**Kick-off: robot vacuum and mop with self-emptying dock**

Our floor-care range lacks a robot for flats with low furniture and owners who won't empty a dust box every day. We want a slim robot that sweeps, vacuums and mops hard floors, and a tower dock that charges it, empties its dust, refills its water and takes back the stale water. We assemble on our own line, 50,000 sets a year.

**Size**
- Robot: within 340 x 340 mm in plan, brushes included, and 75 mm high.
- Dock: up to 260 mm wide and 570 mm high. With the robot parked, 600 mm from front to back.
- No plate or ramp on the floor in front of the dock; people trip on them.
- Both together, dry: 6.5 kg.

**Cleaning**
- 7,500 Pa of suction; 30 minutes at full power on a charge; recharged within 5 hours.
- At least 0.2 m/s. It should cross 15 mm door sills, and must stop at stairs and furniture.
- Room for 0.55 l of dust in the robot and 1.1 l in the dock.
- 60 ml of mopping water on board; 0.5 l of usable clean water in the dock, and room for as much waste. Mopping must also work without the dock.

**Docking**
- The robot parks itself, also when its tail arrives 12 mm to either side and its body 5° askew.

**Use and safety**
- Hair at the suction mouth is cleared without tools. Water and dust are handled from the top of the dock.
- 230 V, 525 W, on our standard C7 mains lead (2.5 A).
- IEC 60335-1 and 60335-2-2. The dock must not tip on a 10° slope, tanks full or empty. Spilt water must stay away from mains parts.

Processes and suppliers are open.

## Design

**What the brief asks of the machine**

I budget 2.1 kg for the robot and 3.8 kg for the dock. Three cases size the robot: pushing itself into the dock with a wet cloth dragging, climbing a sill, and stopping before a stair. In the dock, the hard part is water, dust and 230 V in one narrow tower.

**Staying under the sofa**

The body is 305 mm across and 65 mm high, 65.6 mm at the button's ring. A laser turret would map rooms better, but takes about 20 mm. At the 75 mm limit that leaves 55 mm of body, and the wheel housings alone reach 56.6 mm. Smaller wheels would climb even less, so the robot steers by wheel encoders and infrared.

Battery and main board lie in front, the roller behind them, then the dust box between the wheels. Fan, water and docking port fill the rear. The box holds 0.68 l, of which filter and clean-air space take about 0.05 l.

**Wheels that push and drop**

Each wheel has a 370-size motor and three spur stages of 12:46 teeth, 56:1 in all. At 5,000 rpm the 54 mm tyre turns at 89 rpm, or 0.25 m/s. Two such stages would give 0.96 m/s but only a quarter of the torque. Rated torque is 0.12 N m at the wheel, so two wheels push with 2 x 0.12 / 0.027 = 8.9 N.

The gear case is the suspension arm, and the motor lies on its pivot, so its leads hardly move. The spring pulls with about 16 N, 20.6 mm above a pivot that is 52 mm from the axle: 16 x 20.6 / 52 = 6.3 N at the tyre. At a friction of 0.8 that grips with 5.0 N, more than the rated 4.4 N per wheel. The wheel can drop 20 mm, and a switch then stops the drives.

At peak, 0.4 N m puts 29 N on the last pinion's teeth. Over 3.7 mm of face, at module 0.6 and a form factor of 0.3, that is 44 MPa; rated, 13 MPa. Acetal yields at about 65 MPa and endures about 25 MPa over ten million cycles, so the rated load is safe. Stalls in a warm gear case, where it yields sooner, are to be tested.

**Stopping at stairs**

The front cliff sensors look down 16.5 mm ahead of the caster's tread. The tyres' grip brakes 2.1 kg at 4.8 m/s², which takes 6.5 mm from full speed. Sensor and controller have 10 mm left, or 40 ms. A swivelling caster would point its tread forward after reversing, almost level with the sensors, so this one's fork is screwed fast. Its two screws would also hold it back to front, with the tread just as far forward, so one screw must move off centre, which isn't in the model yet; until then the line has to check that its ramps point ahead. In turns its wheel slides sideways against up to 0.3 x 4 = 1.2 N. A ball would roll, but may catch more hair. The bumper covers 112° to each side and closes two switches within 3 mm of travel.

**Getting dirt off the floor**

The roller turns at 1,100 rpm through 5.2:1. Its core and blades are sawn from extruded profiles. A moulded core would need about half a degree of draft, 1.1 mm over its 130 mm, and the dovetailed strips would no longer slide in evenly. The roller guard slides back when two finger latches are pinched, so the roller comes out by hand. A bought 40 W brushless fan is rated at 8,500 Pa.

**Docking without a floor plate**

With no ramp, the robot reverses against an upright port. A fixed cone on the dock would set both its place and its heading, so the tyres would have to slide sideways: 2 x 6.3 x 0.8 = 10 N. Through a 30° flank with a friction of 0.3 that takes 10.7 N of push, and the wheels have 8.9 N.

So the dock's nose swivels 10° each way on two pins, and the robot only turns about its axle. A pointed dust tube, the beak, enters a flare 38 mm wide. Its tip, rounded to a 3 mm radius, is caught within 19 - 2.6 = 16 mm to either side. Turning the tail takes about 2 N, and up to 1.2 x 111 / 150 = 0.9 N more for the caster. With the beak's 30° flank swung by 10° and a friction angle of 17°, the push is about 2.9 x tan 57° + 1.8 N of cloth drag = 6.3 N. Two horns then meet the robot's skirt and square the nose to it.

Two magnets hold with about 7 N against 4.2 N of seal and contacts, or 6 N with the nose at its stop. The charging contacts lie 14.5 mm above the water valves. The price is the dust passage: the beak's bore narrows to about 310 mm², half that of the 28 mm pipe behind it.

**Water above, mains below**

The two tanks stand upright beside the dust bag. Above the bag they would have to come out at every bag change. Their wells drain into a gutter on the middle deck, where a 12 mm dam keeps drips from the mains side. Power supply and control board sit on the dock's floor, the mains blower stands inside the dam, and the shells round them are ABS V0.

The waste sensor stands 150 mm above the tank's floor: 44 cm² x 15 cm, or about 0.65 l. The fresh tank, filled to the same height, counts as empty with 0.08 l left, so 0.57 l is usable. The robot's own reservoir has a 16 mm filler neck under the lift-off top disc, so mopping doesn't depend on the dock.

**Making 50,000 a year**

Injection moulding suits nearly all structural pieces. It asks for 0.5 to 1° of draft, 3° where mould halves shut on each other, and gates off visible and sliding faces. Hooks get windows through which the steel reaches them.

- Chassis: PC-ABS V0. Robot's upper shell and bumper: ABS. Tanks: PP, welded.
- Gears, gear cases and roller caps: acetal, which runs dry.
- Wheel hubs: PA6, with TPE tyres moulded on.
- Axles: headed steel. Contacts: stamped phosphor bronze on brass pads.
- Seals: die-cut foam.

Motors, fans, pumps, battery, bearings, valves, filter and bag are bought.

**Leads and hoses**

Leads run beside the dust box and have slack at the wheel arms. Plugs that would do harm if swapped differ in connector series or number of pins. Wires and hoses to the nose have loops behind it that take up its swing.

**Assembly and service**

Wheel arms, roller, gearbox, port and bumper are built on the bench. All but the roller drop into the chassis from above, then the boards and upper shell close it. Battery, roller and mop go in from below. The dock is built upward from its floor. Hoses and leads are connected last, through two openings in its back, which screwed covers close.

**Check against the brief**

- Robot size: met, 305 x 305 x 65.6 mm; the brushes stay inside that square.
- Dock size: met, 230 mm wide and 510 mm high; 513 mm deep with the robot, which leaves 87 mm for the mains plug.
- Clear floor: met; the nose stands 62 mm out of the tower, but above the floor.
- Mass: 5.9 kg, an estimate, to be weighed.
- Suction: fan rated at 8,500 Pa; leakage to be tested.
- Running time: 2.6 Ah / 4.5 A = 35 minutes with a new pack, to be tested.
- Recharging: 2.6 / 0.8 = 3.3 hours plus the slow end of the charge, to be tested.
- Speed: met, 0.25 m/s.
- Sills: missed. A 15 mm edge meets the tyre 64° round from its lowest point and needs a friction of 2. About 6 mm is within reach at 0.8 with the cloth off. The wet cloth's 1.8 N of drag on 12.6 N of wheel load leaves arctan 0.8 - arctan (1.8 / 12.6) = 30.5°, or 27 x (1 - cos 30.5°) = 3.7 mm. Even without drag, 15 mm would take a tyre of 2 x 15 / (1 - cos 38.7°) = 137 mm, twice the robot's height. Backwards the fixed caster has no ramp: with up to 4 N on it, and 7.1 N of push left after the cloth's drag, it would climb 9 x (1 - cos 60.6°) = 4.6 mm. But the mop plate's upright rear edge stands only 3 mm above the floor, and the side brushes' hubs, which meet a sill before the caster does, only 2.4 mm. So I ask the buyer before release: will 6 mm forwards, 3.7 mm with the wet cloth, and 2.4 mm backwards do, if tests confirm them?
- Stairs and furniture: to be tested, also straight after reversing; 40 ms is short. No cliff sensor or bumper covers the tail, so the controller must reverse only over floor it has just crossed, or into the dock over floor that the owner keeps clear.
- Dust: met, about 0.6 l in the robot and 1.3 l in the bag.
- Water: met, about 68 ml on board, 0.57 l of usable clean water and room for 0.65 l of waste; filling by hand works.
- Docking: to be tested, as it depends on friction. The geometry allows it: at 12 mm and 5° the axle is 25 mm off, and the nose's swing allows 29 mm. Beyond this the robot may have to try again.
- Hair: met at the roller; each side brush still needs one screw undone.
- Handling from the top: met for tanks and bag.
- Power: 500 W for the blower and 19 V x 1 A / 0.85 = 22 W for the supply, 2.3 A in all. That is only 3 W below the limit, so it has to be measured; if it's over, charging must pause while the blower runs.
- Safety standards and spills: to be tested.
- Tipping: estimated at 12°, to be tested.

Other trade-offs: the dock has no wash tray, so the cloth stays damp on the floor while the robot is parked. The roller doesn't float, so uneven floors change its contact. The caster slides sideways in turns, which may mark soft floors. Caster and damp cloth are both to be tried on wood and vinyl before release; marks would call for a ball caster, or for taking the cloth off after mopping.

design.py (build123d, millimetres) builds the pieces and their assembly, and ends with product, the parts list, where each made piece names the folder of its shop programs. Its other words: bodies: what moves as one, the first standing still; joins: how the copies of a body hold; joints: a tree, each at 0 in the pose drawn; stops: copies that meet at the end of a range; couples: gears, screws, belts and cables; followers: pushed along until they touch; rolls: how it runs on the floor; springs: their two ends; cables: drawn only; order: each copy with the way it comes from, and how far; show: about six seconds of the product at work; along: threaded on before the wire is fixed; limbs: a latch, tab or flap that bends as part of its piece; yearly: how many are made in a year; spec: the ratings, loads, sizes and flows of such a product; drives: what moves each axis. Part 1 of 5:

FILE: design.py
"""Robot vacuum and mop with its self-emptying dock. The robot faces -y and stands docked; the origin is on the floor under its centre."""
import functools
import math

from build123d import *


# ---- Mouldings and screws
WALL, THIN, LEAD_IN = 2.0, 1.6, 0.3
DRAFT, CASE_DRAFT, FINE_DRAFT = 1.0, 0.7, 0.5  # degrees; the second on gear cases, the fine one on tall walls, ribs and bores
SHUT_DRAFT = 3  # degrees, on edges along which the halves of a mould shut on each other
COVE, THIN_COVE, RIB_COVE = 1.0, 0.7, 0.5  # radii in the inside corners of walls, thin walls and ribs
GATE_SUNK, BOX_GATE_AT, GATE_DISH_D = 0.7, (0, 46), 6  # room for a gate's vestige: a flat on the button, and dishes that face the gates of dust box and base shell
BASE_GATE_IN, PANE_GATE_IN, PANE_GATES = 5, 1.3, {"left": -35, "middle": 0, "right": 35}  # how far these gates lie behind the outside, and the panes' bearings
BOARD_T = 1.6
BIG = dict(d=2.9, length=9.5, head=5.5, high=2.4, pilot=2.3, clear=3.2, boss=6.0)  # thread-forming screw 2.9 x 9.5
LONG = dict(BIG, length=13)  # thread-forming screw 2.9 x 13
SMALL = dict(d=2.2, length=6.5, head=4.2, high=1.8, pilot=1.75, clear=2.5, boss=4.6)  # thread-forming screw 2.2 x 6.5
SLIM = dict(SMALL, length=9.5)  # thread-forming screw 2.2 x 9.5
MAGNET_D, MAGNET_H, CATCH_D, CATCH_H = 6, 2, 10, 3
BEARING_BORE, BEARING_D, BEARING_W, INNER_RING_D = 4, 9, 4, 5.6  # ball bearing 684
PIN_D, PIN_L = 2, 16  # pins of gears, caster and lid
FOAM_T, FOAM_FITTED, GASKET_T = 2, 1.4, 3

# ---- Robot body
RADIUS, HEIGHT = 152.5, 65
UNDER_Z, FLOOR_Z = 9, 11
BELLY_R, CHASSIS_R, CHINE_Z, RIM_Z = 139, 148, 17, 19.8
SKIRT_Z, STRIP_Z, SEAM_Z = 20, 29, 49.5
DECK_R, DECK_Z, DECK_TOP = 138, 59, 61
GROOVE_R, EDGE_ROUND, DISC_R = 143, 4.5, 136
BAND_WALL, BAND_LEAN = 2.2, 0.4  # the side leans in for draft
BUMPER_SPAN, BUMPER_GAP, BUMPER_TRAVEL = 112, 1.3, 3  # degrees each side of the nose, degrees, mm
STRIP_SPAN, STRIP_SLANT, MIDDLE_PANE_W, PANE_SUNK, PANE_TOP = 62, 12, 48, 0.3, SEAM_Z - 0.15
LEDGE_R, LEDGE_Z = 134.5, 56.8  # the bumper's floor of the groove
GROOVE_SLOTS, GROOVE_SLOT_R, LONG_SLOT = (21.4, 69), 139.6, (92, 110)
LINE_W, LINE_DEEP, PANE_BORDER = 0.6, 0.2, 3  # fine seams, and the border round the sunk field of a side pane
SOUND_HOLE_AT, SOUND_HOLE_D = (66, 34), 1.8  # its bearing and height in the bumper's right side
BUTTON_Y, BEZEL_D, BUTTON_D, BUTTON_WELL_Z, BUTTON_TRAVEL = -25, 35, 29, 62, 1
BUTTON_FLANGE_R = BUTTON_D / 2 + 1.4
WAVE_Y, WAVE_RADII = 9, (7, 13, 19)  # arcs sunk in the top disc
SHELL_POSTS, SHELL_POST_Z = [(78, -97), (100, -47), (109, 86)], 50.7
DISC_MAGNETS = [(60, -92), (86, 88)]
PORT_W, PORT_TOP, PORT_CROWN_W = 84, 48, 30  # notch in the rear skirt, higher in the middle
EXHAUST_ANGLES, EXHAUST_W, EXHAUST_TOP = range(204, 223, 2), 3.6, 42

# ---- Bumper guides, springs and switches
GUIDE_AT, GUIDE_PEG_AT, GUIDE_PEG_D, ROCKING_PLAY = (51, -130), (141.5, -20), 3.6, 1.3
FLANGE_R, FLANGE_SPAN = 145, 87
RETURN_X, RETURN_Y, RETURN_Z, RETURN_D, RETURN_WIRE = 64, (-126, -111), 25.5, 5, 0.4
PEG, PEG_L = 2.4, 3.5
BUMP_SWITCH_AT, BUMP_PAD_Y = (38, -127.5, 22.5), -136.6
SWITCH_HOLES, SWITCH_HINGE, SWITCH_T = (-3.25, 3.25), (-5.4, 5.3), 5.8  # lever switch 13 x 6

# ---- Gears and the 370-size motor
MODULE, PINION_TEETH, WHEEL_TEETH, SHIFT, BACKLASH = 0.6, 12, 46, 0.3, 0.1
STAGE = MODULE * (PINION_TEETH + WHEEL_TEETH) / 2
GEAR_W, PINION_W, GEAR_WEB, GEAR_HUB_R = 3.4, 4.4, 1.9, 3.6
MOTOR_D, MOTOR_L, MOTOR_BOSS_D, MOTOR_SCREWS, MOTOR_SHAFT_D, MOTOR_SHAFT_L = 24.4, 30.8, 6.4, (-8.5, 8.5), 2, 10.4
MOTOR_SCREW = dict(d=3, length=4, head=5.6, high=2.4, clear=3.2)  # ISO 7045 M3 x 4 with a locking patch
MOTOR_SEAT, MOTOR_THREAD_L = 2.2, 2.4  # the wall under the heads leaves 1.8 mm of screw in the can, short of its magnets

# ---- Wheel modules; an arm's own z points outboard from the gear case's inner face, its x from axle to pivot
TRACK, TYRE_D, TYRE_W, HUB_D, TREAD_BLOCKS = 216, 54, 14, 46, 20
AXLE_Z, ARM_X, ARM_L, ARM_TILT, ARM_DROP = TYRE_D / 2, 115.6, 3 * STAGE, 5, 23
PIVOT_Y, PIVOT_Z = ARM_L * math.cos(math.radians(ARM_TILT)), AXLE_Z + ARM_L * math.sin(math.radians(ARM_TILT))
CASE_U, CASE_V, CASE_H = (-21.5, 59), 17, 14.1
CASE_SCREWS = [(-17.9, 0), (46, 13.4), (46, -13.4)]
CLUSTER_Z, OUTPUT_Z, GEAR_PIN_Z = (2.0, 5.9), 10.0, -0.8
AXLE_BEARINGS_Z, AXLE_ENDS, HUB_SEAT_D = (-7.9, -2.4), (-14.6, 13.7), 3.6
SLEEVE_R, JOURNAL_R, STUB_D, SADDLE_PLAY = 14.4, 13.6, 4, 0.15
WELL_X, WELL_Y, WELL_WALL, HOUSING_TOP = (99.6, 134.2), (-29.2, 68), 1.8, 56.6
HOUSING_SCREWS = [(108, -36), (104, 74.8), (141, 5)]
BLADE_U, BLADE_V, BRIDGE_U, BRIDGE_W = (51.4, 55.6), 23, 5, 4
HOOK_AT, HOOK_D, ANCHOR_Y, SUSPENSION_D, SUSPENSION_WIRE = (53.5, 20.6, 8.5), 4, -12, 6, 0.7
DROP_SWITCH_Z, DROP_SWITCH_PRESSED = 48.4, 6.2
HALL_R, HALL_TURNS = 7.8, (45, 135)  # the encoder's sensors stand in quadrature round the magnet's 22 poles

# ---- Caster, cliff sensors, battery and boards
CASTER_Y, CASTER_TRAIL, CASTER_D, CASTER_W, CASTER_WELL_R = -119, 8, 18, 11, 18.5
FORK_Z, CASTER_ROOF_Z, CASTER_SCREW_X = 22, 24, 13
SKID_Y, SKID_Z = -14, 3  # the front and the sole of the fork's cheeks
FRONT_CLIFF_AT, SIDE_CLIFF, CLIFF_R, CLIFF_SIZE = (26, -127.5), 68, 128.5, (16, 9, 12)  # the front pair looks down 16.5 mm ahead of the caster's tread
WALL_SENSOR_AT, WALL_SENSOR_AIM, WALL_SENSOR_SIZE = (83.5, -110, 34), 62, (12, 8, 9)
WALL_SENSOR_LUG, WALL_SENSOR_PEG = (9.5, 3), (0, 2)
BAY_X, BAY_Y, BAY_TOP, PACK_L, CELL_D = 68, (-95, -57.5), 29, 134, 18.6  # four 18650 cells, two by two
DOOR_SCREWS, BATTERY_PAD_X, PLUG_HATCH = [(34, -102), (72, -59)], 57, ((-46, -16), (-92, -70))
MAIN_BOARD_Y, MAIN_BOARD_Z, MAIN_BOARD_SIZE, MAIN_BOARD_CORNER = -92, 39, (116, 54), (20, 16)
MAIN_BOARD_HOLES, CHARGER_WING = [(53, 22), (-53, 22), (31, -22), (-31, -22)], (6, 16)  # the wing's right end and depth
MAIN_PLUGS = {  # x, y and turn of each socket on the main board
    "left wheel": (-41, 22.5, 0), "left drop": (-30, 22.5, 0), "fan": (-19.5, 22.5, 0), "charge": (-8.4, 22.5, 0), "button": (1.5, 22.5, 0),
    "pump": (11, 22.5, 0), "roller": (19, 22.5, 0), "right drop": (28, 22.5, 0), "right wheel": (41, 22.5, 180),
    "battery": (-54, 11, 270), "left brush": (-54, 1, 90), "left side cliff": (-54, -7, 90), "left front cliff": (-42, -15.5, 0),
    "right brush": (54, 1, 90), "right side cliff": (54, -7, 90), "right front cliff": (42, -15.5, 0),
    "left bump": (-20, -22.5, 0), "sensors": (0, -22.5, 0), "right bump": (20, -22.5, 0),
    "left wall": (-45, -8.6, 0), "right wall": (45, -8.6, 0), "homing": (-2, 15.5, 0)}
# No lead fits a socket in which it would do harm: JST XH carries the supplies, EH the dock's contacts, VH the mains, ZH switches, lamps and sensor board, and PH the rest
JST_PITCH, JST_H = {"ZH": 1.5, "PH": 2, "EH": 2.5, "XH": 2.5}, {"ZH": 4.5, "PH": 6, "EH": 6, "XH": 7, "VH": 10.9}
PLUG_SERIES = {**dict.fromkeys(("battery", "fan", "charge", "supply out"), "XH"), **dict.fromkeys(("mains", "supply in", "blower"), "VH"), "contacts": "EH",
               **dict.fromkeys(("left drop", "right drop", "left bump", "right bump", "sensors", "lid", "waste tank", "lower lamp", "upper lamp"), "ZH")}
SENSOR_BOARD_R, SENSOR_BOARD_Z, SENSOR_BOARD_SPAN, SENSOR_PLUG_AT = (125, 144), 32, 29, (0, -129.5)
IR_LAMPS, IR_RECEIVERS, SHADE_R, SHADE_H, SHADE_WALL = (-26, -7, 7, 26), (-14, 0, 14), (133.3, 146.3), 10.4, 1.3  # bearings, and the shade over them
BUTTON_BOARD_Y, BUTTON_BOARD_Z, BUTTON_BOARD_SIZE, BUTTON_BOARD_HOLE, BUTTON_PLUG_AT = -31, 51, (56, 21), 24, (0, -4)

# ---- Side brushes
BRUSH_AT, BRUSH_R, BRUSH_TURNS, BRUSH_ARMS = (94, -91), 48, (69, 357), 3
BRUSH_Z, TUFT_D, TUFT_ROOT, TUFT_TIP = 5.2, 3.4, (8, 17), (7.5, 4.6)
BRUSH_MOTOR_AT, BRUSH_LUGS, BRUSH_DRIVE_Z = (0, 18.9), [(0, -14), (-11.5, 32), (11.5, 32)], 23.5
BRUSH_DRIVE_TURN, BRUSH_SQUARE, BRUSH_SEAT_Z = 32, 5, 4.4
BRUSH_TAGS, BRUSH_TAG_Z = [(x, BRUSH_MOTOR_AT[1]) for x in (-9, 9)], BRUSH_DRIVE_Z + 24.5  # the motor's plus and minus terminal

# ---- Roller
ROLLER_Y, ROLLER_Z, ROLLER_R, ROLLER_HALF, CORE_R, CORE_BORE = -34, 15, 16.3, 65, 8, 6  # blades and bristles bend 1.2 mm on the floor
DOVETAIL = [(CORE_R, -1.2), (5, -2), (5, 2), (CORE_R, 1.2)]
HOOD_R, HOOD_X, ROLLER_BEARING_X, ROLLER_END_PLAY = 17, 68, 70.6, 0.3  # the play is at each bearing
HOOD_SLOPE = ROLLER_Y + ROLLER_Z + (HOOD_R + WALL) * math.sqrt(2)  # y + z on the hood's sloping back
THROAT_X, THROAT_Y = 35, (-15.5, -7.5)
ROLLER_TEETH, IDLER_TEETH, GEARBOX_TILT, GEARBOX_X = 30, 22, 27, (75.2, 86)
ROLLER_STAGE = MODULE * (ROLLER_TEETH + IDLER_TEETH) / 2
ROLLER_TURN = 360 / ROLLER_TEETH  # its turn as it stands, at which the guard's front bar passes the rows
ROLLER_GEAR_X, GEARBOX_FEET = (77.6, 81.4), [(79.5, y, 18) for y in (-69.5, -17.5)]  # a foot ahead of the mesh and one behind it
GUARD_Y, LIP_Y, LIP_Z = (-54.5, 0), -15, (0.4, 10.5)
CLIP_X, CLIP_Y, CLIP_Z, CLIP_W, CLIP_T, CLIP_BARB = (89.5, 94.7), -36, (6.2, 22), 11, 1.2, 0.9  # the guard's two finger latches
GUARD_HOOK_X, GUARD_HOOKS_Y = ROLLER_BEARING_X + BEARING_W / 2, (ROLLER_Y - 12, ROLLER_Y + 10)  # a hook ahead of each bearing and one behind it
GUARD_HOOK_W, GUARD_HOOK_L, GUARD_HOOK_Z, GUARD_SLIDE = 3.2, 2, FLOOR_Z + 0.1, 2.1  # the guard goes in this far behind its place and slides forward

BIN_X, BIN_Y, BIN_WALL, BIN_DRAFT = (93, 77.5), (-18, 37, 77), 1.5, 0.7
LATCH_Y, LATCH_Z, LATCH_W, LATCH_HOOK_W, LATCH_PAD, FENCE_Z = 47, 49, 12, 7.6, 0.8, 38
BIN_SLOPE = HOOD_SLOPE + FOAM_FITTED * math.sqrt(2)
FLAP_HALF, FLAP_Y, FLAP_TOP, FLAP_T, FLAP_OPEN = 42, -3.8, 35, 0.6, 60
DOOR_HALF, DOOR_Y, DOOR_Z, TRUNNION_D, DOOR_OPEN = 13.3, 71.5, (15, 53.2), 2.6, 83
DOOR_COIL_R, DOOR_WIRE, DOOR_COILS, DOOR_COIL_PITCH, DOOR_LEGS, DOOR_LEG_TURNS = 1.7, 0.3, 5, 0.4, (12, 5.2), (7.2, 33.5)
FILTER_X, FILTER_Y, OUTLET_X, OUTLET_Z = (-75, -15.8), (61, 70), (-72, -22), (45.2, 55.8)
FILTER_TOP, BULKHEAD_Y, BULKHEAD_HALF, DUCT_TOP, DUCT_SCREW_AT = 56.9, (79, 80.9), 19.5, 58.9, (-80, 86, 45)
FAN_AT, FAN_D, FAN_Z, FAN_LUGS, FAN_LUG_R, FAN_POST_Z, FAN_INLET_D = (-46.5, 107.5), 58, (20.2, 42), (48, 175, 225), 34.5, 24, 28
PORT_Y, PORT_Z, PORT_SIZE, PORT_FORK_X, PORT_FORK_Z = (141.5, 143.5), 33, (27.4, 19.4), 18.7, (22, 26)
FLARE_SIZE, FLARE_RIM, FLARE_CORE_X, FLARE_CORE_DEEP = (38, 23), 1.5, (16.6, 19.2), 3.6  # the port's mouth, which catches the dock's beak
PAD_X, PAD_Z, PAD_W, PAD_T, PAD_SCREW_X, PAD_TAB = (21.5, 41), 41, 10, 0.38, 37.5, 6  # above the water valves
HOMING_Y, HOMING_Z, HOMING_SIZE, HOMING_HOLE, EYE_X, EYE_SIZE = 135.4, 52.8, (58, 11), 25, 9, (5.4, 5)  # the rear receivers and their board
HOMING_PLUGS = {"main board": 0, "probe": -16}  # along the board, whose x points to the left
KEEPER_D, KEEPER_H, KEEPER_Y, KEEPER_SUNK, KEEPER_WALL = 8, 3, 149, 0.4, 1.6  # two magnets hold the robot in the dock with about 7 N, against seal, contacts and the nose's springs

# ---- Water and mop
RESERVOIR_X, RESERVOIR_Y, RESERVOIR_Z, RESERVOIR_EARS = (18.5, 96), (82, 130), (13, 46), [(92, 76), (101.5, 97)]
VALVES_X, VALVE_Z, VALVE_D, VALVE_SEAT, VALVE_L = (26.5, 36.5), 26.5, 8, 7.4, 18
SPIGOT_D, SPIGOT_BORE, SPIGOT_L, BARB, TUBE_D = 3.8, 1.8, 7, 0.22, 3
PUMP_AT, PUMP_LUG, NOZZLE_AT, SUCTION_AT = (52, 100, 52.9), 9.5, (82.5, 70), (82.5, 103)
PROBE_AT, PROBE_D, FULL_Z, OVERFLOW_AT, OVERFLOW_D, OVERFLOW_Z = (44, 121), 6, 41, (27, 91), 6.2, (9.3, 44.5)
NECK_AT, NECK_BORE, NECK_TOP, NECK_PLAY, NECK_SEAL_D = (30, 112.5), 16, DECK_TOP + 0.1, 0.5, (17.6, 24)  # the filler neck, under the top disc
MOP_X, MOP_Y, MOP_R, MOP_Z, MOP_OUTLETS = 92, 45, 136, 3, (-55, 0, 55)
MOP_RAMP, MOP_RAMP_ANGLE, TAPE_SIZE, TAPE_Y = 13, 20, (130, 16, 0.6), (56, 108)
CLOTH_T = 4  # 1 mm more than its room: the wheels ride off their stops, and cloth and caster carry what their springs don't, about 3 N each
MOP_MAGNET_AT, MOP_PIN_AT = (48, 116), (66, 94)

# ---- Dock; its own origin is on the floor under the middle of the tower
DOCK_Y, TOWER_W, TOWER_D, TOWER_H, TOWER_CORNER = 263, 230, 178, 510, 24
FRONT_BOW, SIDE_BOW, TOWER_WALL = 6, 3.5, 2.5
TOWER_DRAFT = 0.5  # the tower narrows upward so that its shells leave their cores
FOOT_H, BASE_Z, TOWER_Z, LID_Z = 1.5, (3.7, 180.4), (182.2, 488.5), 492.5
WINDOW_W, WINDOW_Z, WINDOW_CORNER, WINDOW_SUNK = 192, (10, 135), 9, 1
LENS_SIZE, LENS_HEIGHTS = (15, 6.5), (168, 478.5)
BASE_SEAM_Y, BASE_SEAM_W, BASE_SEAM_DEEP = -60, 1.2, 0.3  # upright, behind each front corner
HATCH_X, HATCH_Z, COVER_LAP, COVER_SCREW_X, COVER_SCREW_UP = 70, {"base": (16, 160), "tower": (196, 466)}, 4, 50, 9  # openings in the back
COVER_HOOK_X, COVER_HOOK_W, COVER_HOOK_L = 44, 14, 2.5
FEET, COLUMNS, COLUMN_Z, DRAIN_AT = [(80, -66), (62, 72)], [(84, -38), (84, 56)], 170, (90, 8)
NICHE_Y, PILASTER_X = -58, (52, 74)
NOSE_Y, NOSE_HALF, NOSE_H, NOSE_SCREW_X, NOSE_SEAL_T = -110, 59, 35, 52, 4
BEAK_SIZE, BEAK_CORNER, BEAK_SHANK, BEAK_FLANK, BEAK_TIP_R, BEAK_NOTCH_D = (28, 20), 7, 22, 30, 3, 12  # its root, its length up to the point, and the point's half angle
HORN_X, HORN_Z, HORN_GAP = (50, 58), (22, 31), 0.3
SWIVEL_Y, SWIVEL, SWIVEL_PIN_D, SWIVEL_PIN_L = -95, 10, 3, 6  # the nose swings so many degrees each way about two upright pins
NOSE_WALL, NOSE_BOSS_L, NOSE_GAP, NOSE_SWAY = 1.8, 9.5, 1.3, 1.8  # the last two are its room in the window, all round and further to each side
SOCKET_LAP, SOCKET_PLAY, KNUCKLE_W = 3.5, 0.3, 6.4  # the nose's tail and the niche's socket each reach this far past the pins
CENTRING_X, CENTRING_D, CENTRING_WIRE, CENTRING_PEG, CENTRING_PEG_L = 46, 7, 0.45, (5.4, 1.4), 7  # the nose's two springs
CONTACT_T, CONTACT_W, CONTACT_BEND, CONTACT_FREE, CONTACT_RADIUS = 0.3, 8, 22, 7.5, 1.5
BEACON_Z, BEACON_SIZE, BEACON_HOLE, BEACON_PLUG_AT = 72, (56, 26), 24, (0, -8)
BEAM_AT, SEPTUM_Y, SEPTUM_Z = (3, 4), -84.2, (61, 88)  # each lamp shines 5 degrees across the middle
PIPE_D, PIPE_WALL, ELBOW_LEG, ELBOW_SOCKET, RISER_Y, SPOUT_Z = 32, 2, 32, 15, 62, 450  # 32 mm PVC pipe
BLOWER_Y, BLOWER_Z, BLOWER_D, MOUNT_D, MOUNT_T, MOUNT_SQUEEZE = -21, (147, 249), 100, (38, 70), 6, 1
CHAMBER_X, CHAMBER_Y, CHAMBER_LEGS, CHAMBER_EARS = 48, (-70, 28), [(40, -62), (40, 20)], [(36, -76), (36, 34)]
CHAMBER_Z, LEG_Z = BLOWER_Z[1] + MOUNT_T - MOUNT_SQUEEZE, 244
TANK_AT, TANK_SIZE, TANK_Z, TANK_DRAFT = (78, 1), (45, 117), (324, 500), 0.7
FILLER_AT, FILLER_D, TANK_MAGNET_AT, WELL_DRAIN_AT, WELL_DRAIN_D = (0, -44), 20, (0, 20), (90, -20), 5
WELL_Z, LEVEL_X, LEVEL_HEIGHTS, LEVEL_SIZE = TANK_Z[0] - 7, 73, (475, 344), (16, 22, 6)  # waste tank full, and fresh tank empty while its valve is still under water
HINGE_X, HINGE_Y, HINGE_Z, LUG_W, CHEEK_W, LID_OPEN = 86, 79.5, 504, 6, 3, 100
LID_MAGNET_AT, CATCH_AT, REED_OFFSET = (-70, -70), (70, -70), 6  # a magnet lies over one end of its reed
INLET_AT, INLET_SIZE, VENT_ROWS, VENT_X = (-45, 70), (24, 12), range(88, 153, 8), (8, 62)  # IEC 60320 C8 inlet
SUPPLY_AT, SUPPLY_SIZE, SUPPLY_HOLES, STANDOFF_Z = (-87, 9), (36, 66), (14, 29), 13
DOCK_BOARD_AT, DOCK_BOARD_SIZE, DOCK_BOARD_HOLES = (-43, 16), (44, 128), (17.5, 59.5)
DOCK_PLUGS = {"mains": (-2, 57, 0), "blower": (16.5, 43, 90), "supply in": (-16.5, 43, 90), "supply out": (-17.5, -10, 90), "contacts": (-17.5, -51, 90),
              "waste level": (-17.5, -41.5, 90), "beacon": (-6, -59, 0), "fresh level": (6.5, -59, 0), "fill pump": (17.5, -51, 90), "drain pump": (17.5, -43, 90),
              "lower lamp": (17.5, -35, 90), "upper lamp": (17.5, -27, 90), "lid": (17.5, -19, 90), "waste tank": (17.5, -11, 90)}
DOCK_PUMPS, DOCK_PUMP_LUG, DOCK_PUMP_Z = [(52, -12), (52, 28)], 16, 17
PUMP_INLET, PUMP_OUTLET = 1, -1  # the dock's pumps are alike and run one way: each draws at its rear nipple and delivers at its front one
WATER_WAYS, WIRE_WAYS, MUFFLER_AT, DAM_AT = [(78, 1), (78, 15)], [(-59, 22), (-50, -21)], (45.5, 53), (71, -73.4)  # on the middle deck
WATER_WAY_D, WIRE_WAY_D, DAM_H, BUTTRESS_X = 10, 16, 12, 45

SIDES = (-1, 1)
WAYS = {"x": Vector(1, 0, 0), "y": Vector(0, 1, 0), "z": Vector(0, 0, 1)}
FRAMES = {"x": Plane.YZ, "y": Plane.XZ, "z": Plane.XY}


# ---- Features that many pieces share

def outline(corners):
    """A face through corners (u, v), or (u, v, radius) where one is rounded."""
    with BuildSketch() as sketch:
        Polygon(*[corner[:2] for corner in corners], align=None)
        for u, v, *radius in corners:
            if radius:
                fillet(sketch.vertices().sort_by_distance((u, v, 0))[0], radius[0])
    return sketch.face()


def oblong(u, v, r=0):
    """A rectangle between two values of u and of v."""
    (u0, u1), (v0, v1) = sorted(u), sorted(v)
    with BuildSketch() as sketch:
        with Locations(((u0 + u1) / 2, (v0 + v1) / 2)):
            RectangleRounded(u1 - u0, v1 - v0, r) if r else Rectangle(u1 - u0, v1 - v0)
    return sketch.face()


def disc(at, d):
    return Pos(*at[:2]) * Face(Wire.make_circle(d / 2))


def drafted(face, span, draft=DRAFT, along="z"):
    """A face extruded from span[0] to span[1]; it shrinks on the way by the draft."""
    way = WAYS[along]
    solid = Solid.extrude(Pos(way * span[0]) * (FRAMES[along] * face), way * (span[1] - span[0]))
    sides = [side for side in solid.faces() if abs(side.normal_at().dot(way)) < 1e-6]
    return solid.draft(sides, Plane(way * span[0], z_dir=way * (span[1] - span[0])), draft) if draft else solid


def block(x, y, z, draft=DRAFT, r=0, along="z"):
    """A drafted block; along its pull the first value is its root."""
    u, v, span = {"x": (y, z, x), "y": (x, z, y), "z": (x, y, z)}[along]
    return drafted(oblong(u, v, r), span, draft, along)


def post(at, d, span, draft=FINE_DRAFT, along="z"):
    """A drafted round post or bore, d across at span[0]."""
    return drafted(disc(at, d), span, draft, along)


def tub(face, span, draft, r, along="z"):
    """A drafted solid, or the room in one, whose edges are rounded at span[1]."""
    solid = drafted(face, span, draft, along)
    end = solid.faces().sort_by(Axis((0, 0, 0), WAYS[along] * (span[1] - span[0])))[-1]
    return solid.fillet(r, end.edges())


def inside_corners(part):
    """The edges at which two faces meet in a hollow corner of about a right angle."""
    normals, hollow = {}, ShapeList()
    for face in part.faces():
        for edge in face.edges():
            normal = face.normal_at(edge @ 0.5)
            if edge in normals and normal.cross(normals[edge]).dot(edge % 0.5) < -0.9:
                hollow.append(edge)
            normals[edge] = normal
    return hollow


def roots(part, *levels, along="z"):
    """The inside corners in which walls, ribs and bosses stand on the floors at those levels."""
    return inside_corners(part).filter_by(lambda edge: any(all(abs((edge @ t).dot(WAYS[along]) - level) < 0.01 for t in (0, 0.4, 1)) for level in levels))


def turned(profile, half_span=180, facing=0):
    """A profile (r, z) revolved about z, half_span to each side of a bearing counted from the nose."""
    return Rot(0, 0, facing - 90 - half_span) * Solid.revolve(Plane.XZ * outline(profile), 2 * half_span, Axis.Z)


def boss(at, mouth, root, screw, along="z"):
    """A screw boss from its mouth to its root."""
    return post(at, screw["boss"], (mouth, root), -FINE_DRAFT, along)


def seat(at, d, span, draft=0, along="z"):
    """A bore with a lead-in at span[0]."""
    mouth, end = span
    return post(at, d, span, draft, along).fuse(post(at, d + 2 * LEAD_IN, (mouth, mouth + math.copysign(LEAD_IN + 0.2, end - mouth)), 40, along))


def plug(at, d, span, draft=0, along="z"):
    """A peg or journal with a lead-in at span[1]."""
    root, tip = span
    neck = tip - math.copysign(2 * LEAD_IN, tip - root)
    return post(at, d, (root, neck), draft, along).fuse(post(at, d - 2 * abs(neck - root) * math.tan(math.radians(draft)), (neck, tip), 25, along))


def pilot(at, mouth, way, screw, grip=1.0, along="z"):
    """The pilot hole of a screw that has passed through grip mm; way is +1 or -1."""
    return seat(at, screw["pilot"], (mouth, mouth + way * (screw["length"] - grip + 0.8)), FINE_DRAFT, along)


def barbed(at, span, along="z"):
    """A spigot for a hose, with a bead near span[1] that is stripped from the mould."""
    root, tip = span
    bead = tip - math.copysign(2.6, tip - root)
    ramps = [post(at, SPIGOT_D + 2 * BARB, (bead, end), angle, along) for end, angle in ((tip, 8), (bead + math.copysign(0.6, root - tip), 28))]
    return post(at, SPIGOT_D, (root, bead), FINE_DRAFT, along).fuse(*ramps)


def about(middle, size):
    return middle - size / 2, middle + size / 2


def pairs(points):
    """Each point on the left and on the right."""
    return [(side * x, *rest) for x, *rest in points for side in SIDES]


def corners(middle, half):
    return [(middle[0] + i * half[0], middle[1] + j * half[1]) for i in SIDES for j in SIDES]


def both(*solids):
    """Features of the right side with their mirror images."""
    return [*solids, *(solid.mirror(Plane.YZ) for solid in solids)]


def polar(r, bearing):
    return r * math.sin(math.radians(bearing)), -r * math.cos(math.radians(bearing))


def lean(z):
    """How far the tower's wall has come in at a height."""
    return z * math.tan(math.radians(TOWER_DRAFT))


def facing(point, way, x_dir=None):
    """The place of a piece whose z points that way."""
    return Location(Plane(tuple(point), x_dir=x_dir, z_dir=way))


def spot(place, *point):
    """Where a point of a placed piece lies."""
    return (place * Pos(*point)).position


def teeth(count, shift=0.0, turn=0.0):
    """An involute spur gear of 20 degrees pressure angle; turn is in pitches."""
    alpha, pitch = math.radians(20), MODULE * count / 2
    base, tip, root = pitch * math.cos(alpha), pitch + MODULE * (1 + shift), pitch - MODULE * (1.25 - shift)
    start = max(base, root)

    def flank(k, side, r):
        roll = math.acos(min(base / r, 1))
        half = (math.pi / 2 + 2 * shift * math.tan(alpha)) / count - BACKLASH / (4 * pitch) + math.tan(alpha) - alpha - math.tan(roll) + roll
        angle = 2 * math.pi * (k + turn) / count + side * half
        return r * math.cos(angle), r * math.sin(angle)

    edges = []
    for k in range(count):
        for side in SIDES:
            edges.append(Edge.make_three_point_arc(*(flank(k, side, r) for r in (start, (2 * start + tip) / 3, tip))))
            if base > root:
                edges.append(Edge.make_line(flank(k, side, root), flank(k, side, base)))
        edges += [Edge.make_line(flank(k, -1, tip), flank(k, 1, tip)), Edge.make_line(flank(k, 1, root), flank(k + 1, -1, root))]
    return Face(Wire(edges))


# ---- Places that follow from the sizes

DOCK = Pos(0, DOCK_Y, 0)
ARMS = [facing((side * ARM_X, 0, AXLE_Z), (side, 0, 0), (0, PIVOT_Y, PIVOT_Z - AXLE_Z)) for side in SIDES]
BLADE_END = spot(ARMS[1] * Pos(ARM_L, 0) * Rot(0, 0, ARM_DROP), BLADE_U[0] - ARM_L, BLADE_V, 0)  # the blade's tip with the wheel dropped
DROP_SWITCH_AT = (TRACK / 2, BLADE_END.Y - DROP_SWITCH_PRESSED, DROP_SWITCH_Z)
HOOK, BRIDGE_END = spot(ARMS[1], *HOOK_AT), spot(ARMS[1], BRIDGE_U, CASE_V, 0)
SUSPENSION_Y = (ANCHOR_Y + HOOK_D / 2, HOOK.Y - HOOK_D / 2)
BRUSH_DRIVES = [Pos(side * BRUSH_AT[0], BRUSH_AT[1]) * Rot(0, 0, -side * BRUSH_DRIVE_TURN) for side in SIDES]
BRUSH_SCREWS = [spot(place, *lug, BRUSH_DRIVE_Z + WALL) for place in BRUSH_DRIVES for lug in BRUSH_LUGS]
CLIFF_PLACES = [*(Pos(at) * Rot(0, 0, 90) for at in pairs([FRONT_CLIFF_AT])), *(Rot(0, 0, side * SIDE_CLIFF) * Pos(0, -CLIFF_R, 0) for side in SIDES)]
WALL_SENSORS = [Pos(side * WALL_SENSOR_AT[0], *WALL_SENSOR_AT[1:]) * Rot(0, 0, side * WALL_SENSOR_AIM) for side in SIDES]
WALL_SCREWS = [spot(place, -side * WALL_SENSOR_LUG[0], WALL_SENSOR_LUG[1], THIN) for place, side in zip(WALL_SENSORS, SIDES)]
GEARBOX = facing((0, ROLLER_Y, ROLLER_Z), (1, 0, 0), (0, -math.sin(math.radians(GEARBOX_TILT)), math.cos(math.radians(GEARBOX_TILT))))
IDLER_AT, ROLLER_MOTOR_AT = (tuple(spot(GEARBOX, u, 0, 0))[1:] for u in (ROLLER_STAGE, ROLLER_STAGE + STAGE))
GEARBOX_LUGS = [tuple(spot(GEARBOX, ROLLER_STAGE + STAGE / 2, side * 17.6, 0))[1:] for side in SIDES]
FAN_SCREWS = [(FAN_AT[0] + FAN_LUG_R * math.cos(math.radians(a)), FAN_AT[1] + FAN_LUG_R * math.sin(math.radians(a))) for a in FAN_LUGS]
MAIN_BOARD_SCREWS = [(x, MAIN_BOARD_Y + y) for x, y in MAIN_BOARD_HOLES]
DOOR_AXIS, BEACON_Y = (DOOR_Y + THIN, DOOR_Z[1]), NICHE_Y + WALL + BOARD_T
FLARE_Y = DOCK_Y + NOSE_Y - 0.72 * NOSE_SEAL_T  # the flare's rim squeezes the seal by 28%
BEAK_HALF = BEAK_SIZE[0] / 2 - BEAK_SHANK * math.tan(math.radians(SHUT_DRAFT))
BEAK_Y = NOSE_Y - BEAK_SHANK - BEAK_HALF / math.tan(math.radians(BEAK_FLANK))  # where its flanks would meet
SWIVEL_STOP_Y = SWIVEL_Y + (NOSE_Y + WALL + CENTRING_PEG_L - SWIVEL_Y) / math.cos(math.radians(SWIVEL)) + (CENTRING_X + CENTRING_PEG[0] / 2) * math.tan(math.radians(SWIVEL))
CENTRING_Y = (NOSE_Y + WALL, SWIVEL_STOP_Y + CENTRING_PEG_L)
SWIVEL_PIN_Z = about(PORT_Z, NOSE_H + 0.5 - 2 * SWIVEL_PIN_L)  # the pins' inner ends
PIPE_ENDS = {"floor": (NICHE_Y + WALL + 0.7 * NOSE_SEAL_T, RISER_Y - ELBOW_LEG + ELBOW_SOCKET), "riser": (PORT_Z + ELBOW_LEG - ELBOW_SOCKET, SPOUT_Z - ELBOW_LEG + ELBOW_SOCKET),
             "spout": (CHAMBER_Y[1] - 14, RISER_Y - ELBOW_LEG + ELBOW_SOCKET)}
UP, DOWN, FRONT, REAR, RIGHT, LEFT = (0, 0, 1), (0, 0, -1), (0, -1, 0), (0, 1, 0), (1, 0, 0), (-1, 0, 0)
BRUSHES = [Pos(side * BRUSH_AT[0], BRUSH_AT[1]) * Rot(0, 0, turn) for side, turn in zip(SIDES, BRUSH_TURNS)]
WHEEL_MOTORS, ROLLER_MOTOR = [arm * Pos(ARM_L, 0) for arm in ARMS], GEARBOX * Pos(ROLLER_STAGE + STAGE, 0, GEARBOX_X[0])
ROLLER = GEARBOX * Rot(0, 0, ROLLER_TURN)
ROLLER_ENDS = [ROLLER * Rot(0, 180, 0), ROLLER]
BUMP_SWITCHES = [Pos(at) * Rot(0, 0, 180) for at in pairs([BUMP_SWITCH_AT])]
DROP_SWITCHES = [Pos(at) for at in pairs([DROP_SWITCH_AT])]
DOOR_SPRING = Pos(DOOR_HALF - 3.1, *DOOR_AXIS)
LENSES = [DOCK * facing((0, lean(z) - TOWER_D / 2, z), REAR, RIGHT) for z in LENS_HEIGHTS]
TANKS = [DOCK * Pos(at) for at in pairs([TANK_AT])]
BACK_WALL = facing((0, TOWER_D / 2, 0), (0, 1, lean(1)), LEFT)  # its y runs up the tower's back, its z points out
WELL_SLOPE = math.tan(math.radians(TANK_DRAFT))
LEVEL_SENSORS = [facing((side * LEVEL_X, TANK_AT[1] + TANK_SIZE[1] / 2 + 2.4 - (TOWER_Z[1] - z) * WELL_SLOPE, z), (0, 1, -WELL_SLOPE), LEFT) for side, z in zip(SIDES, LEVEL_HEIGHTS)]
LID_REED_AT = (LID_MAGNET_AT[0] + REED_OFFSET, LID_MAGNET_AT[1], TOWER_Z[1])
TANK_REED_AT = (REED_OFFSET - TANK_AT[0], TANK_AT[1] + TANK_MAGNET_AT[1], WELL_Z - WALL)
FLAP_ROOT_Y = BIN_Y[0] + BIN_WALL + (DECK_Z - FLAP_TOP) * math.tan(math.radians(BIN_DRAFT))
BIN_INNER_SLOPE = BIN_SLOPE + BIN_WALL * math.sqrt(2)


# ---- Chassis

@functools.cache
def chassis_hull():
    """The dark lower body, with a blister over each side brush."""
    with BuildPart() as hull:
        add(turned([(0, UNDER_Z), (BELLY_R, UNDER_Z), (CHASSIS_R, CHINE_Z), (CHASSIS_R + 0.05, RIM_Z), (0, RIM_Z)]))
        add(both(Pos(*BRUSH_AT) * turned([(0, UNDER_Z), (15, UNDER_Z), (20.5, RIM_Z), (0, RIM_Z)])))
    return hull.part


def wheel_well(grow, span, draft):
    """The plan of the right wheel well, whose rear corner follows the rim."""
    plan = block((WELL_X[0] - grow, WELL_X[1] + grow), (WELL_Y[0] - grow, WELL_Y[1] + grow), span, draft, r=1.5 + grow)
    return plan & post((0, 0), 2 * (CHASSIS_R - 2.3 + grow), span, draft)


def saddles():
    """The bearings of the right arm's pivot, half in the chassis and half in the wheel housing."""
    return [post((PIVOT_Y, PIVOT_Z), 2 * (JOURNAL_R + SADDLE_PLAY), (WELL_X[0] - 3, WELL_X[0] + 1), 0, "x"),
            post((PIVOT_Y, PIVOT_Z), STUB_D + 2 * SADDLE_PLAY, (WELL_X[1] - 1, WELL_X[1] + 3), 0, "x")]


def roller_hood(grow):
    """The tunnel over the roller: round in front, sloping at 45 degrees behind."""
    r, rise = HOOD_R + grow, ROLLER_Z - UNDER_Z
    front = Vector(ROLLER_Y, ROLLER_Z) + Vector(-r, 0).rotate(Axis.Z, -2)
    back = Vector(ROLLER_Y, ROLLER_Z) + Vector(r, 0).rotate(Axis.Z, 45)
    with BuildSketch() as section:
        with BuildLine():
            ThreePointArc(front, (ROLLER_Y, ROLLER_Z + r), back)
            Polyline(back, (ROLLER_Y + rise + r * math.sqrt(2), UNDER_Z), (front.X - 0.23, UNDER_Z), front)
        make_face()
    half = HOOD_X + grow
    hood = drafted(section.face(), (-half - 1, half + 1), 0, "x") & block((-half, half), (-80, 20), (UNDER_Z, 40), FINE_DRAFT)
    return hood.fillet(THIN_COVE + grow, [edge for edge in hood.edges() if abs(edge.center().X) > half - 1 and edge.center().Z > UNDER_Z + 1])


def arch(at, width, bottom, span):
    """A slot along x that is round on top and open below."""
    y, z = at
    lean = (z - bottom) * math.tan(math.radians(DRAFT))
    with BuildSketch() as section:
        with BuildLine():
            ThreePointArc((y - width / 2, z), (y, z + width / 2), (y + width / 2, z))
            Polyline((y + width / 2, z), (y + width / 2 + lean, bottom), (y - width / 2 - lean, bottom), (y - width / 2, z))
        make_face()
    return drafted(section.face(), span, 0, "x")


def peg_window():
    """The window under the right spring peg, through which the mould forms it."""
    seat_y, span = RETURN_Y[1], (RETURN_Z - PEG / 2, UNDER_Z)
    blade = block(about(RETURN_X, PEG + 0.4), (seat_y - PEG_L - 0.3, seat_y + WALL), span, -SHUT_DRAFT)
    return blade & block(about(RETURN_X, 4 * PEG), (seat_y - 2 * PEG_L, seat_y + 0.15), span, -FINE_DRAFT)


def gear_window(grow=0.0):
    """The opening in the floor for the roller's gear; the end of the bearing's seat leans away from it."""
    return block((GEARBOX_X[0] - 0.1, ROLLER_GEAR_X[1] + 1.2 + grow), about(ROLLER_Y, 20 + 2 * grow), (UNDER_Z, ROLLER_Z + 7), -SHUT_DRAFT)


def guard_slot(y):
    """The slot in the floor for one of the guard's right hooks, which slides over the ramp at its front."""
    front, rear = y - 0.1, y + WALL + GUARD_SLIDE + 0.2
    section = outline([(front, UNDER_Z), (rear, UNDER_Z), (rear, FLOOR_Z), (front - 0.5, FLOOR_Z), (front, FLOOR_Z - LEAD_IN)])
    return drafted(section, about(GUARD_HOOK_X, GUARD_HOOK_W + 0.4), 0, "x")

def make_chassis():
    inside = turned([(0, UNDER_Z + 0.5), (BELLY_R - 0.5, UNDER_Z + 0.5), (CHASSIS_R - 0.2, CHINE_Z + 0.7), (CHASSIS_R - 0.2, HEIGHT), (0, HEIGHT)])
    root = UNDER_Z + 1
    screwed = [  # place, top, screw and what it passes through
        *[(at, PIVOT_Z, BIG, WALL) for at in pairs(HOUSING_SCREWS)], *[((at.X, at.Y), BRUSH_DRIVE_Z, SMALL, WALL) for at in BRUSH_SCREWS],
        *[(at, MAIN_BOARD_Z, BIG, BOARD_T) for at in MAIN_BOARD_SCREWS[2:]], *[(at, RESERVOIR_Z[1], BIG, THIN) for at in RESERVOIR_EARS],
        *[(at, FAN_POST_Z, LONG, 4.4) for at in FAN_SCREWS], *[(at, SENSOR_BOARD_Z, dict(SLIM, boss=6), BOARD_T + SHADE_WALL) for at in pairs([GUIDE_AT])],
        *[((at.X, at.Y), WALL_SENSOR_AT[2], SMALL, THIN) for at in WALL_SCREWS],
        (DUCT_SCREW_AT, DUCT_SCREW_AT[2], BIG, WALL), *[(at, at[2], BIG, 2.6) for at in GEARBOX_FEET]]
    switch_x, switch_y, switch_z = BUMP_SWITCH_AT
    clip_front, clip_rear = about(CLIP_Y, CLIP_W + 0.5)
    peg_x, peg_y, peg_z = spot(WALL_SENSORS[1], *WALL_SENSOR_PEG, 0)
    with BuildPart() as chassis:
        add(chassis_hull())
        add([turned([(0, FLOOR_Z), (BELLY_R - 0.8, FLOOR_Z), (CHASSIS_R - WALL, CHINE_Z + 0.9), (CHASSIS_R - WALL + 0.05, RIM_Z), (0, RIM_Z)]),
             *both(Pos(*BRUSH_AT) * turned([(0, FLOOR_Z), (13.6, FLOOR_Z), (18.1, RIM_Z), (0, RIM_Z)]))], mode=Mode.SUBTRACT)
        # Wells for wheels, caster, battery and roller
        add([*both(wheel_well(WELL_WALL, (PIVOT_Z, root), -FINE_DRAFT) & inside), roller_hood(WALL),
             tub(disc((0, CASTER_Y), 2 * (CASTER_WELL_R + WALL)), (root, CASTER_ROOF_Z + WALL), DRAFT, COVE + WALL) & inside,
             tub(oblong((-BAY_X - WALL, BAY_X + WALL), (BAY_Y[0] - WALL, BAY_Y[1] + WALL), 1.4 + WALL), (root, BAY_TOP + WALL), DRAFT, THIN_COVE + WALL)])
        fillet(roots(chassis.part, FLOOR_Z).filter_by_position(Axis.X, -WELL_X[1], WELL_X[1]), THIN_COVE)
        # Seats of the roller's bearings, and the stops behind the barbs of the guard's latches
        add([block((HOOD_X + 1, GEARBOX_X[0] - 0.1), about(ROLLER_Y, BEARING_D + 4.4), (root, ROLLER_Z + 6.5), FINE_DRAFT),
             block((-HOOD_X - 1, -ROLLER_BEARING_X - BEARING_W - 2.2), about(ROLLER_Y, BEARING_D + 4.4), (root, ROLLER_Z + 6.5), FINE_DRAFT),
             *both(block((CLIP_X[1] + 0.1, CLIP_X[1] + 0.1 + THIN), (clip_rear - 0.2, clip_rear + GUARD_SLIDE), (FLOOR_Z, FLOOR_Z + 2.5), FINE_DRAFT))])
        # Posts and bosses
        add([*[boss(at, top, root, screw) & inside for at, top, screw, _ in screwed],
             *[post(at, 11, (root, SHELL_POST_Z + 1.5)) & inside for at in pairs(SHELL_POSTS)],
             *[boss(at, MAIN_BOARD_Z, BAY_TOP + 1, BIG) for at in MAIN_BOARD_SCREWS[:2]],
             *[boss(at, FLOOR_Z + 6, root, SMALL) for at in pairs(DOOR_SCREWS)],
             *[post(at, MAGNET_D + 3, (root, RESERVOIR_Z[0])) for at in pairs([MOP_MAGNET_AT])],
             post(NOZZLE_AT, TUBE_D + 3, (root, FLOOR_Z + 6)), post((0, CASTER_Y - 13), 4, (CASTER_ROOF_Z + 1, SENSOR_BOARD_Z))])
        # Bumper pegs, spring seats, switch stands, sensor holders and ribs
        add([*both(post(GUIDE_PEG_AT, GUIDE_PEG_D, (SKIRT_Z + 3, root), -FINE_DRAFT) & inside,
                   block(about(GUIDE_PEG_AT[0], THIN), about(GUIDE_PEG_AT[1], 14), (root, RIM_Z)) & inside,
                   block(about(RETURN_X, 6.4), (RETURN_Y[1], RETURN_Y[1] + 2.2), (root, RETURN_Z + 3.5), FINE_DRAFT),
                   block(about(RETURN_X, PEG), (RETURN_Y[1] - PEG_L, RETURN_Y[1] + 1), about(RETURN_Z, PEG)),
                   block(about(switch_x, 12.6), about(switch_y, 3.4), (root, switch_z), FINE_DRAFT),
                   *[plug((switch_x + x, switch_y), 1.9, (switch_z, switch_z + SWITCH_T - 1)) for x in SWITCH_HOLES],
                   block((BIN_X[0] - 0.2, WELL_X[0] - 1), about(10, THIN), (root, FLOOR_Z + 5)),
                   block((BIN_X[0] - 0.2, WELL_X[0] - 1), about(30, THIN), (root, FLOOR_Z + 5)),
                   block((16.4, 18.4), (BULKHEAD_Y[1] + 0.1, BULKHEAD_Y[1] + 7), (root, FLOOR_Z + 5)),
                   block(about(50, THIN), (BIN_Y[2] + 0.3, BIN_Y[2] + 24), (root, RESERVOIR_Z[0]))),
             *[place * block(about(0, CLIFF_SIZE[0] + 3.2), about(0, CLIFF_SIZE[1] + 3.2), (root, RIM_Z - 1), r=1.5) & inside for place in CLIFF_PLACES],
             *both(post((peg_x, peg_y), 3, (peg_z, root), -FINE_DRAFT), plug((peg_x, peg_y), 1.9, (peg_z, peg_z + 2))),
             *both(block(about(PORT_FORK_X, WALL), (PORT_Y[0] - 3.8, PORT_Y[1] + 2.4), (root, PORT_FORK_Z[1]), FINE_DRAFT) & inside),  # the port plate stands in these forks
             *[block((GEARBOX_X[0] + 1, GEARBOX_X[1] - 1), about(y, THIN), (root, FLOOR_Z + 1.2)) for y in (ROLLER_Y - 17.2, ROLLER_Y + 13.4)]])
        fillet(roots(chassis.part, FLOOR_Z, BAY_TOP + WALL).filter_by(lambda edge: edge.is_closed), RIB_COVE)  # the posts that stand free
        # The rooms, cored from below
        add([*both(wheel_well(0, (PIVOT_Z, UNDER_Z - 1), FINE_DRAFT), *saddles(), peg_window(), seat(BRUSH_AT, 10.4, (FLOOR_Z, UNDER_Z)),
                   block((CLIP_X[0] - 0.2, CLIP_X[1] + 0.1), (clip_front, clip_rear + GUARD_SLIDE), (UNDER_Z, FLOOR_Z), 0), *map(guard_slot, GUARD_HOOKS_Y),
                   block(about(PORT_FORK_X, 4), (PORT_Y[0] - 0.05, PORT_Y[1] + 0.05), (PORT_FORK_Z[0], PORT_FORK_Z[1] + 1), -DRAFT),
                   arch((ROLLER_Y, ROLLER_Z), BEARING_D + 0.04, UNDER_Z, (ROLLER_BEARING_X - ROLLER_END_PLAY, GEARBOX_X[0] - 0.1)),
                   arch((ROLLER_Y, ROLLER_Z), INNER_RING_D + 1, UNDER_Z, (HOOD_X - 1, ROLLER_BEARING_X - ROLLER_END_PLAY))),
             roller_hood(0), gear_window(), block((-THROAT_X, THROAT_X), THROAT_Y, (FLOOR_Z, 30), 0, r=2),
             tub(disc((0, CASTER_Y), 2 * CASTER_WELL_R), (UNDER_Z, CASTER_ROOF_Z), DRAFT, COVE), *[post(at, BIG["clear"], (CASTER_ROOF_Z, CASTER_ROOF_Z + WALL), 0) for at in pairs([(CASTER_SCREW_X, CASTER_Y)])],
             tub(oblong((-BAY_X, BAY_X), BAY_Y, 1.4), (UNDER_Z, BAY_TOP), DRAFT, THIN_COVE), block(*PLUG_HATCH, (BAY_TOP, BAY_TOP + WALL), 0, r=3),
             *[place * block(about(0, CLIFF_SIZE[0]), about(0, CLIFF_SIZE[1]), (FLOOR_Z, RIM_Z), -FINE_DRAFT) for place in CLIFF_PLACES],
             *[place * block(about(0, CLIFF_SIZE[0] - 0.1), about(0, CLIFF_SIZE[1] - 3), (UNDER_Z, FLOOR_Z), 0, r=0.5) for place in CLIFF_PLACES]], mode=Mode.SUBTRACT)
        # Screw holes, the cores of tall posts, holes for the mop, and the dish for the dust box's gate
        add([*[pilot(at, top, -1, screw, grip) for at, top, screw, grip in screwed],
             *[post(at, screw["boss"] - 2.4, (UNDER_Z, top - screw["length"] - 1)) for at, top, screw, _ in screwed if top - screw["length"] > 14],
             *[pilot(at, MAIN_BOARD_Z, -1, BIG, BOARD_T) for at in MAIN_BOARD_SCREWS[:2]],
             *[pilot(at, UNDER_Z, 1, SMALL, THIN) for at in pairs(DOOR_SCREWS)],
             *[post(at, 7.4, (UNDER_Z, SHELL_POST_Z - WALL)) for at in pairs(SHELL_POSTS)],
             *[post(at, BIG["clear"], (SHELL_POST_Z - WALL, SHELL_POST_Z), 0) for at in pairs(SHELL_POSTS)],
             *[post(at, BIG["boss"] + 0.3, (SHELL_POST_Z, SHELL_POST_Z + 1.5), -15) for at in pairs(SHELL_POSTS)],
             *[seat(at, MAGNET_D + 0.1, (UNDER_Z, UNDER_Z + MAGNET_H)) for at in pairs([MOP_MAGNET_AT])],
             *[seat(at, 4.3, (UNDER_Z, FLOOR_Z)) for at in pairs([MOP_PIN_AT])],
             post(NOZZLE_AT, TUBE_D, (UNDER_Z, FLOOR_Z + 6), -FINE_DRAFT), seat(OVERFLOW_AT, OVERFLOW_D + 0.4, (FLOOR_Z, UNDER_Z)),
             post(BOX_GATE_AT, GATE_DISH_D, (FLOOR_Z, FLOOR_Z - GATE_SUNK), 30)], mode=Mode.SUBTRACT)
    return chassis.part


def make_battery_door():
    (front_x, front_y), (rear_x, rear_y) = DOOR_SCREWS
    with BuildPart() as door:
        with BuildSketch(Plane.XY.offset(UNDER_Z)):
            add(oblong((-BAY_X - 2.5, BAY_X + 2.5), (BAY_Y[0] - 2.5, BAY_Y[1] + 2.5), 3))
            with Locations(*pairs([(front_x, front_y + 2)])):
                RectangleRounded(14, 12, 4)
            with Locations(*pairs([(rear_x - 2, rear_y - 2)])):
                RectangleRounded(12, 12, 3.5)
        extrude(amount=-THIN)
        with Locations(*pairs(DOOR_SCREWS)):
            Hole(SMALL["clear"] / 2, 20)
    return door.part


def make_battery_pad():
    with BuildPart() as pad:
        with BuildSketch():
            RectangleRounded(16, 30, 2)
        extrude(amount=FOAM_T)
    return pad.part


# ---- Upper shell, top disc and button

def bin_plan(grow=0.0):
    """The dust box seen from above: wide between the wheels, narrower between their motors."""
    (wide, narrow), (front, step, back) = BIN_X, BIN_Y
    right = [(wide + grow, front - grow, 4 + grow), (wide + grow, step + grow, 4 + grow), (narrow + grow, step + grow, 3 - grow), (narrow + grow, back + grow, 4 + grow)]
    return outline(right + [(-x, y, r) for x, y, r in reversed(right)])


def skirt_notches():
    """The port's notch with its crown, and the exhaust slots; all narrow upward."""
    return [block(about(0, PORT_W), (135, RADIUS + 5), (SKIRT_Z, PORT_TOP), SHUT_DRAFT),
            block(about(0, PORT_CROWN_W), (GROOVE_R + WALL + 1, RADIUS + 2), (PORT_TOP, DECK_Z), SHUT_DRAFT),
            *[Rot(0, 0, angle) * block(about(0, EXHAUST_W), about(-RADIUS, 8), (SKIRT_Z, EXHAUST_TOP), SHUT_DRAFT) for angle in EXHAUST_ANGLES]]


def make_upper_shell():
    rear_rim = [(DECK_R - 1, DECK_Z), (GROOVE_R + WALL, DECK_Z), (GROOVE_R + WALL + 0.1, HEIGHT - WALL), (RADIUS - 2.6, HEIGHT - WALL, 2.5), (RADIUS - BAND_WALL, SKIRT_Z),
                (RADIUS, SKIRT_Z), (RADIUS - 0.28, SEAM_Z), (RADIUS - 0.45, SEAM_Z), (RADIUS - 0.6, HEIGHT, EDGE_ROUND), (GROOVE_R + 0.3, HEIGHT, 1), (GROOVE_R, DECK_TOP), (DECK_R - 1, DECK_TOP)]
    board_screws = pairs([(BUTTON_BOARD_HOLE, BUTTON_BOARD_Y)])
    board_top = BUTTON_BOARD_Z + BOARD_T
    with BuildPart() as shell:
        add(post((0, 0), 2 * DECK_R, (DECK_Z, DECK_TOP), 0))
        add(turned(rear_rim, 180 - BUMPER_SPAN - BUMPER_GAP, 180))
        add([turned([(DISC_R - 4.4, DECK_TOP), (DISC_R - 2.6, DECK_TOP), (DISC_R - 2.9, DECK_TOP + 1.6), (DISC_R - 4.1, DECK_TOP + 1.6)]),  # centres the disc
             *[boss(at, SHELL_POST_Z, DECK_Z, BIG) for at in pairs(SHELL_POSTS)], *[boss(at, board_top, DECK_Z, SMALL) for at in board_screws],
             *[post(at, MAGNET_D + 3, (DECK_Z, DECK_Z - 1.4)) for at in pairs(DISC_MAGNETS)],
             *[block(about(x, 1.3), (-122, -48), (DECK_Z, DECK_Z - 2.8)) for x in (-32, 0, 32)], block((-38, 38), about(-48, 1.3), (DECK_Z, DECK_Z - 2.8)),
             block(about(0, 2 * PORT_CROWN_W), (PORT_Y[0] - 1.5, PORT_Y[0] - 0.1), (DECK_Z, DECK_Z - 2.6))])  # the last backs the port plate's top edge
        fence = drafted(bin_plan(1.9), (DECK_Z, FENCE_Z), FINE_DRAFT) - drafted(bin_plan(0.5), (DECK_Z, FENCE_Z), -FINE_DRAFT)
        add(both(fence & block((BEZEL_D / 2 + 3, 100), (-30, BIN_Y[1] - 5), (DECK_Z, FENCE_Z))))  # keeps the leads out of the dust box's way
        add([drafted(bin_plan(0.5), (DECK_Z, DECK_TOP), 0), post((0, BUTTON_Y), BEZEL_D + 4, (DECK_Z, DECK_TOP), 0),
             *both(block((BIN_X[1] - 1, BIN_X[1] + 3.3), about(LATCH_Y, LATCH_W + 1), (DECK_Z, DECK_TOP), 0)), *skirt_notches(),
             *[pilot(at, SHELL_POST_Z, 1, BIG, WALL) for at in pairs(SHELL_POSTS)], *[pilot(at, board_top, 1, SMALL, BOARD_T) for at in board_screws],
             *[seat(at, MAGNET_D + 0.1, (DECK_TOP, DECK_TOP - MAGNET_H)) for at in pairs(DISC_MAGNETS)],
             seat(NECK_AT, NECK_BORE + 2 * (THIN + NECK_PLAY), (DECK_Z, DECK_TOP))], mode=Mode.SUBTRACT)
        add(both(block((46, 54), (BIN_Y[0] - 1, BIN_Y[0] - 0.15), (DECK_Z, DECK_TOP), 0)))  # hold the dust box against the duct's seal
    return shell.part


def nail_notch():
    """At the back of the top disc, to lift it by."""
    return block(about(0, 26), (DISC_R - 5, DISC_R + 1), (DECK_TOP, DECK_TOP + 1.4), 3)


def make_top_disc():
    """The button's well holds the dust box down, and a ring round it takes a finger's force to the deck."""
    under = HEIGHT - WALL
    with BuildPart() as top:
        add(turned([(0, under), (DISC_R - 2.5, under), (DISC_R - 2.4, DECK_TOP), (DISC_R, DECK_TOP), (DISC_R - 0.2, HEIGHT, 2.5), (0, HEIGHT)]))
        add([*[Rot(0, 0, angle) * block((48, 128), about(0, 1.2), (under, DECK_TOP + 0.2)) for angle in range(0, 360, 30)],
             turned([(47.4, under), (48.6, under), (48.55, DECK_TOP + 0.2), (47.45, DECK_TOP + 0.2)]),
             *[post(at, MAGNET_D + 3, (under, DECK_TOP + 0.1)) for at in pairs(DISC_MAGNETS)],
             post((0, BUTTON_Y), BEZEL_D + 3.5, (under, DECK_Z + THIN + 0.05), DRAFT),
             Pos(0, BUTTON_Y) * turned([(21, under), (22.2, under), (22.15, DECK_TOP), (21.05, DECK_TOP)])])
        add([post((0, BUTTON_Y), BEZEL_D + 0.1, (BUTTON_WELL_Z, HEIGHT), 0), post((0, BUTTON_Y), 12, (DECK_Z, HEIGHT), 0), nail_notch(),
             *[seat(at, MAGNET_D + 0.1, (DECK_TOP + 0.1, DECK_TOP + 0.1 + MAGNET_H)) for at in pairs(DISC_MAGNETS)],
             *[Pos(0, WAVE_Y) * turned([(r - 1.1, HEIGHT - 0.5), (r + 1.1, HEIGHT - 0.5), (r + 1.4, HEIGHT), (r - 1.4, HEIGHT)], 45, 180) for r in WAVE_RADII]], mode=Mode.SUBTRACT)
    return top.part


def make_bezel():
    outer, inner = BEZEL_D / 2, BUTTON_D / 2 + 0.15
    with BuildPart() as bezel:
        with BuildSketch(Plane.XZ):
            add(outline([(outer - 1.3, 0), (outer, 0), (outer - 0.05, 3.6, 1), (inner + 0.5, 3.6), (inner, 3.1), (inner, 2), (outer - 1.35, 2)]))
        revolve(axis=Axis.Z)
    return bezel.part
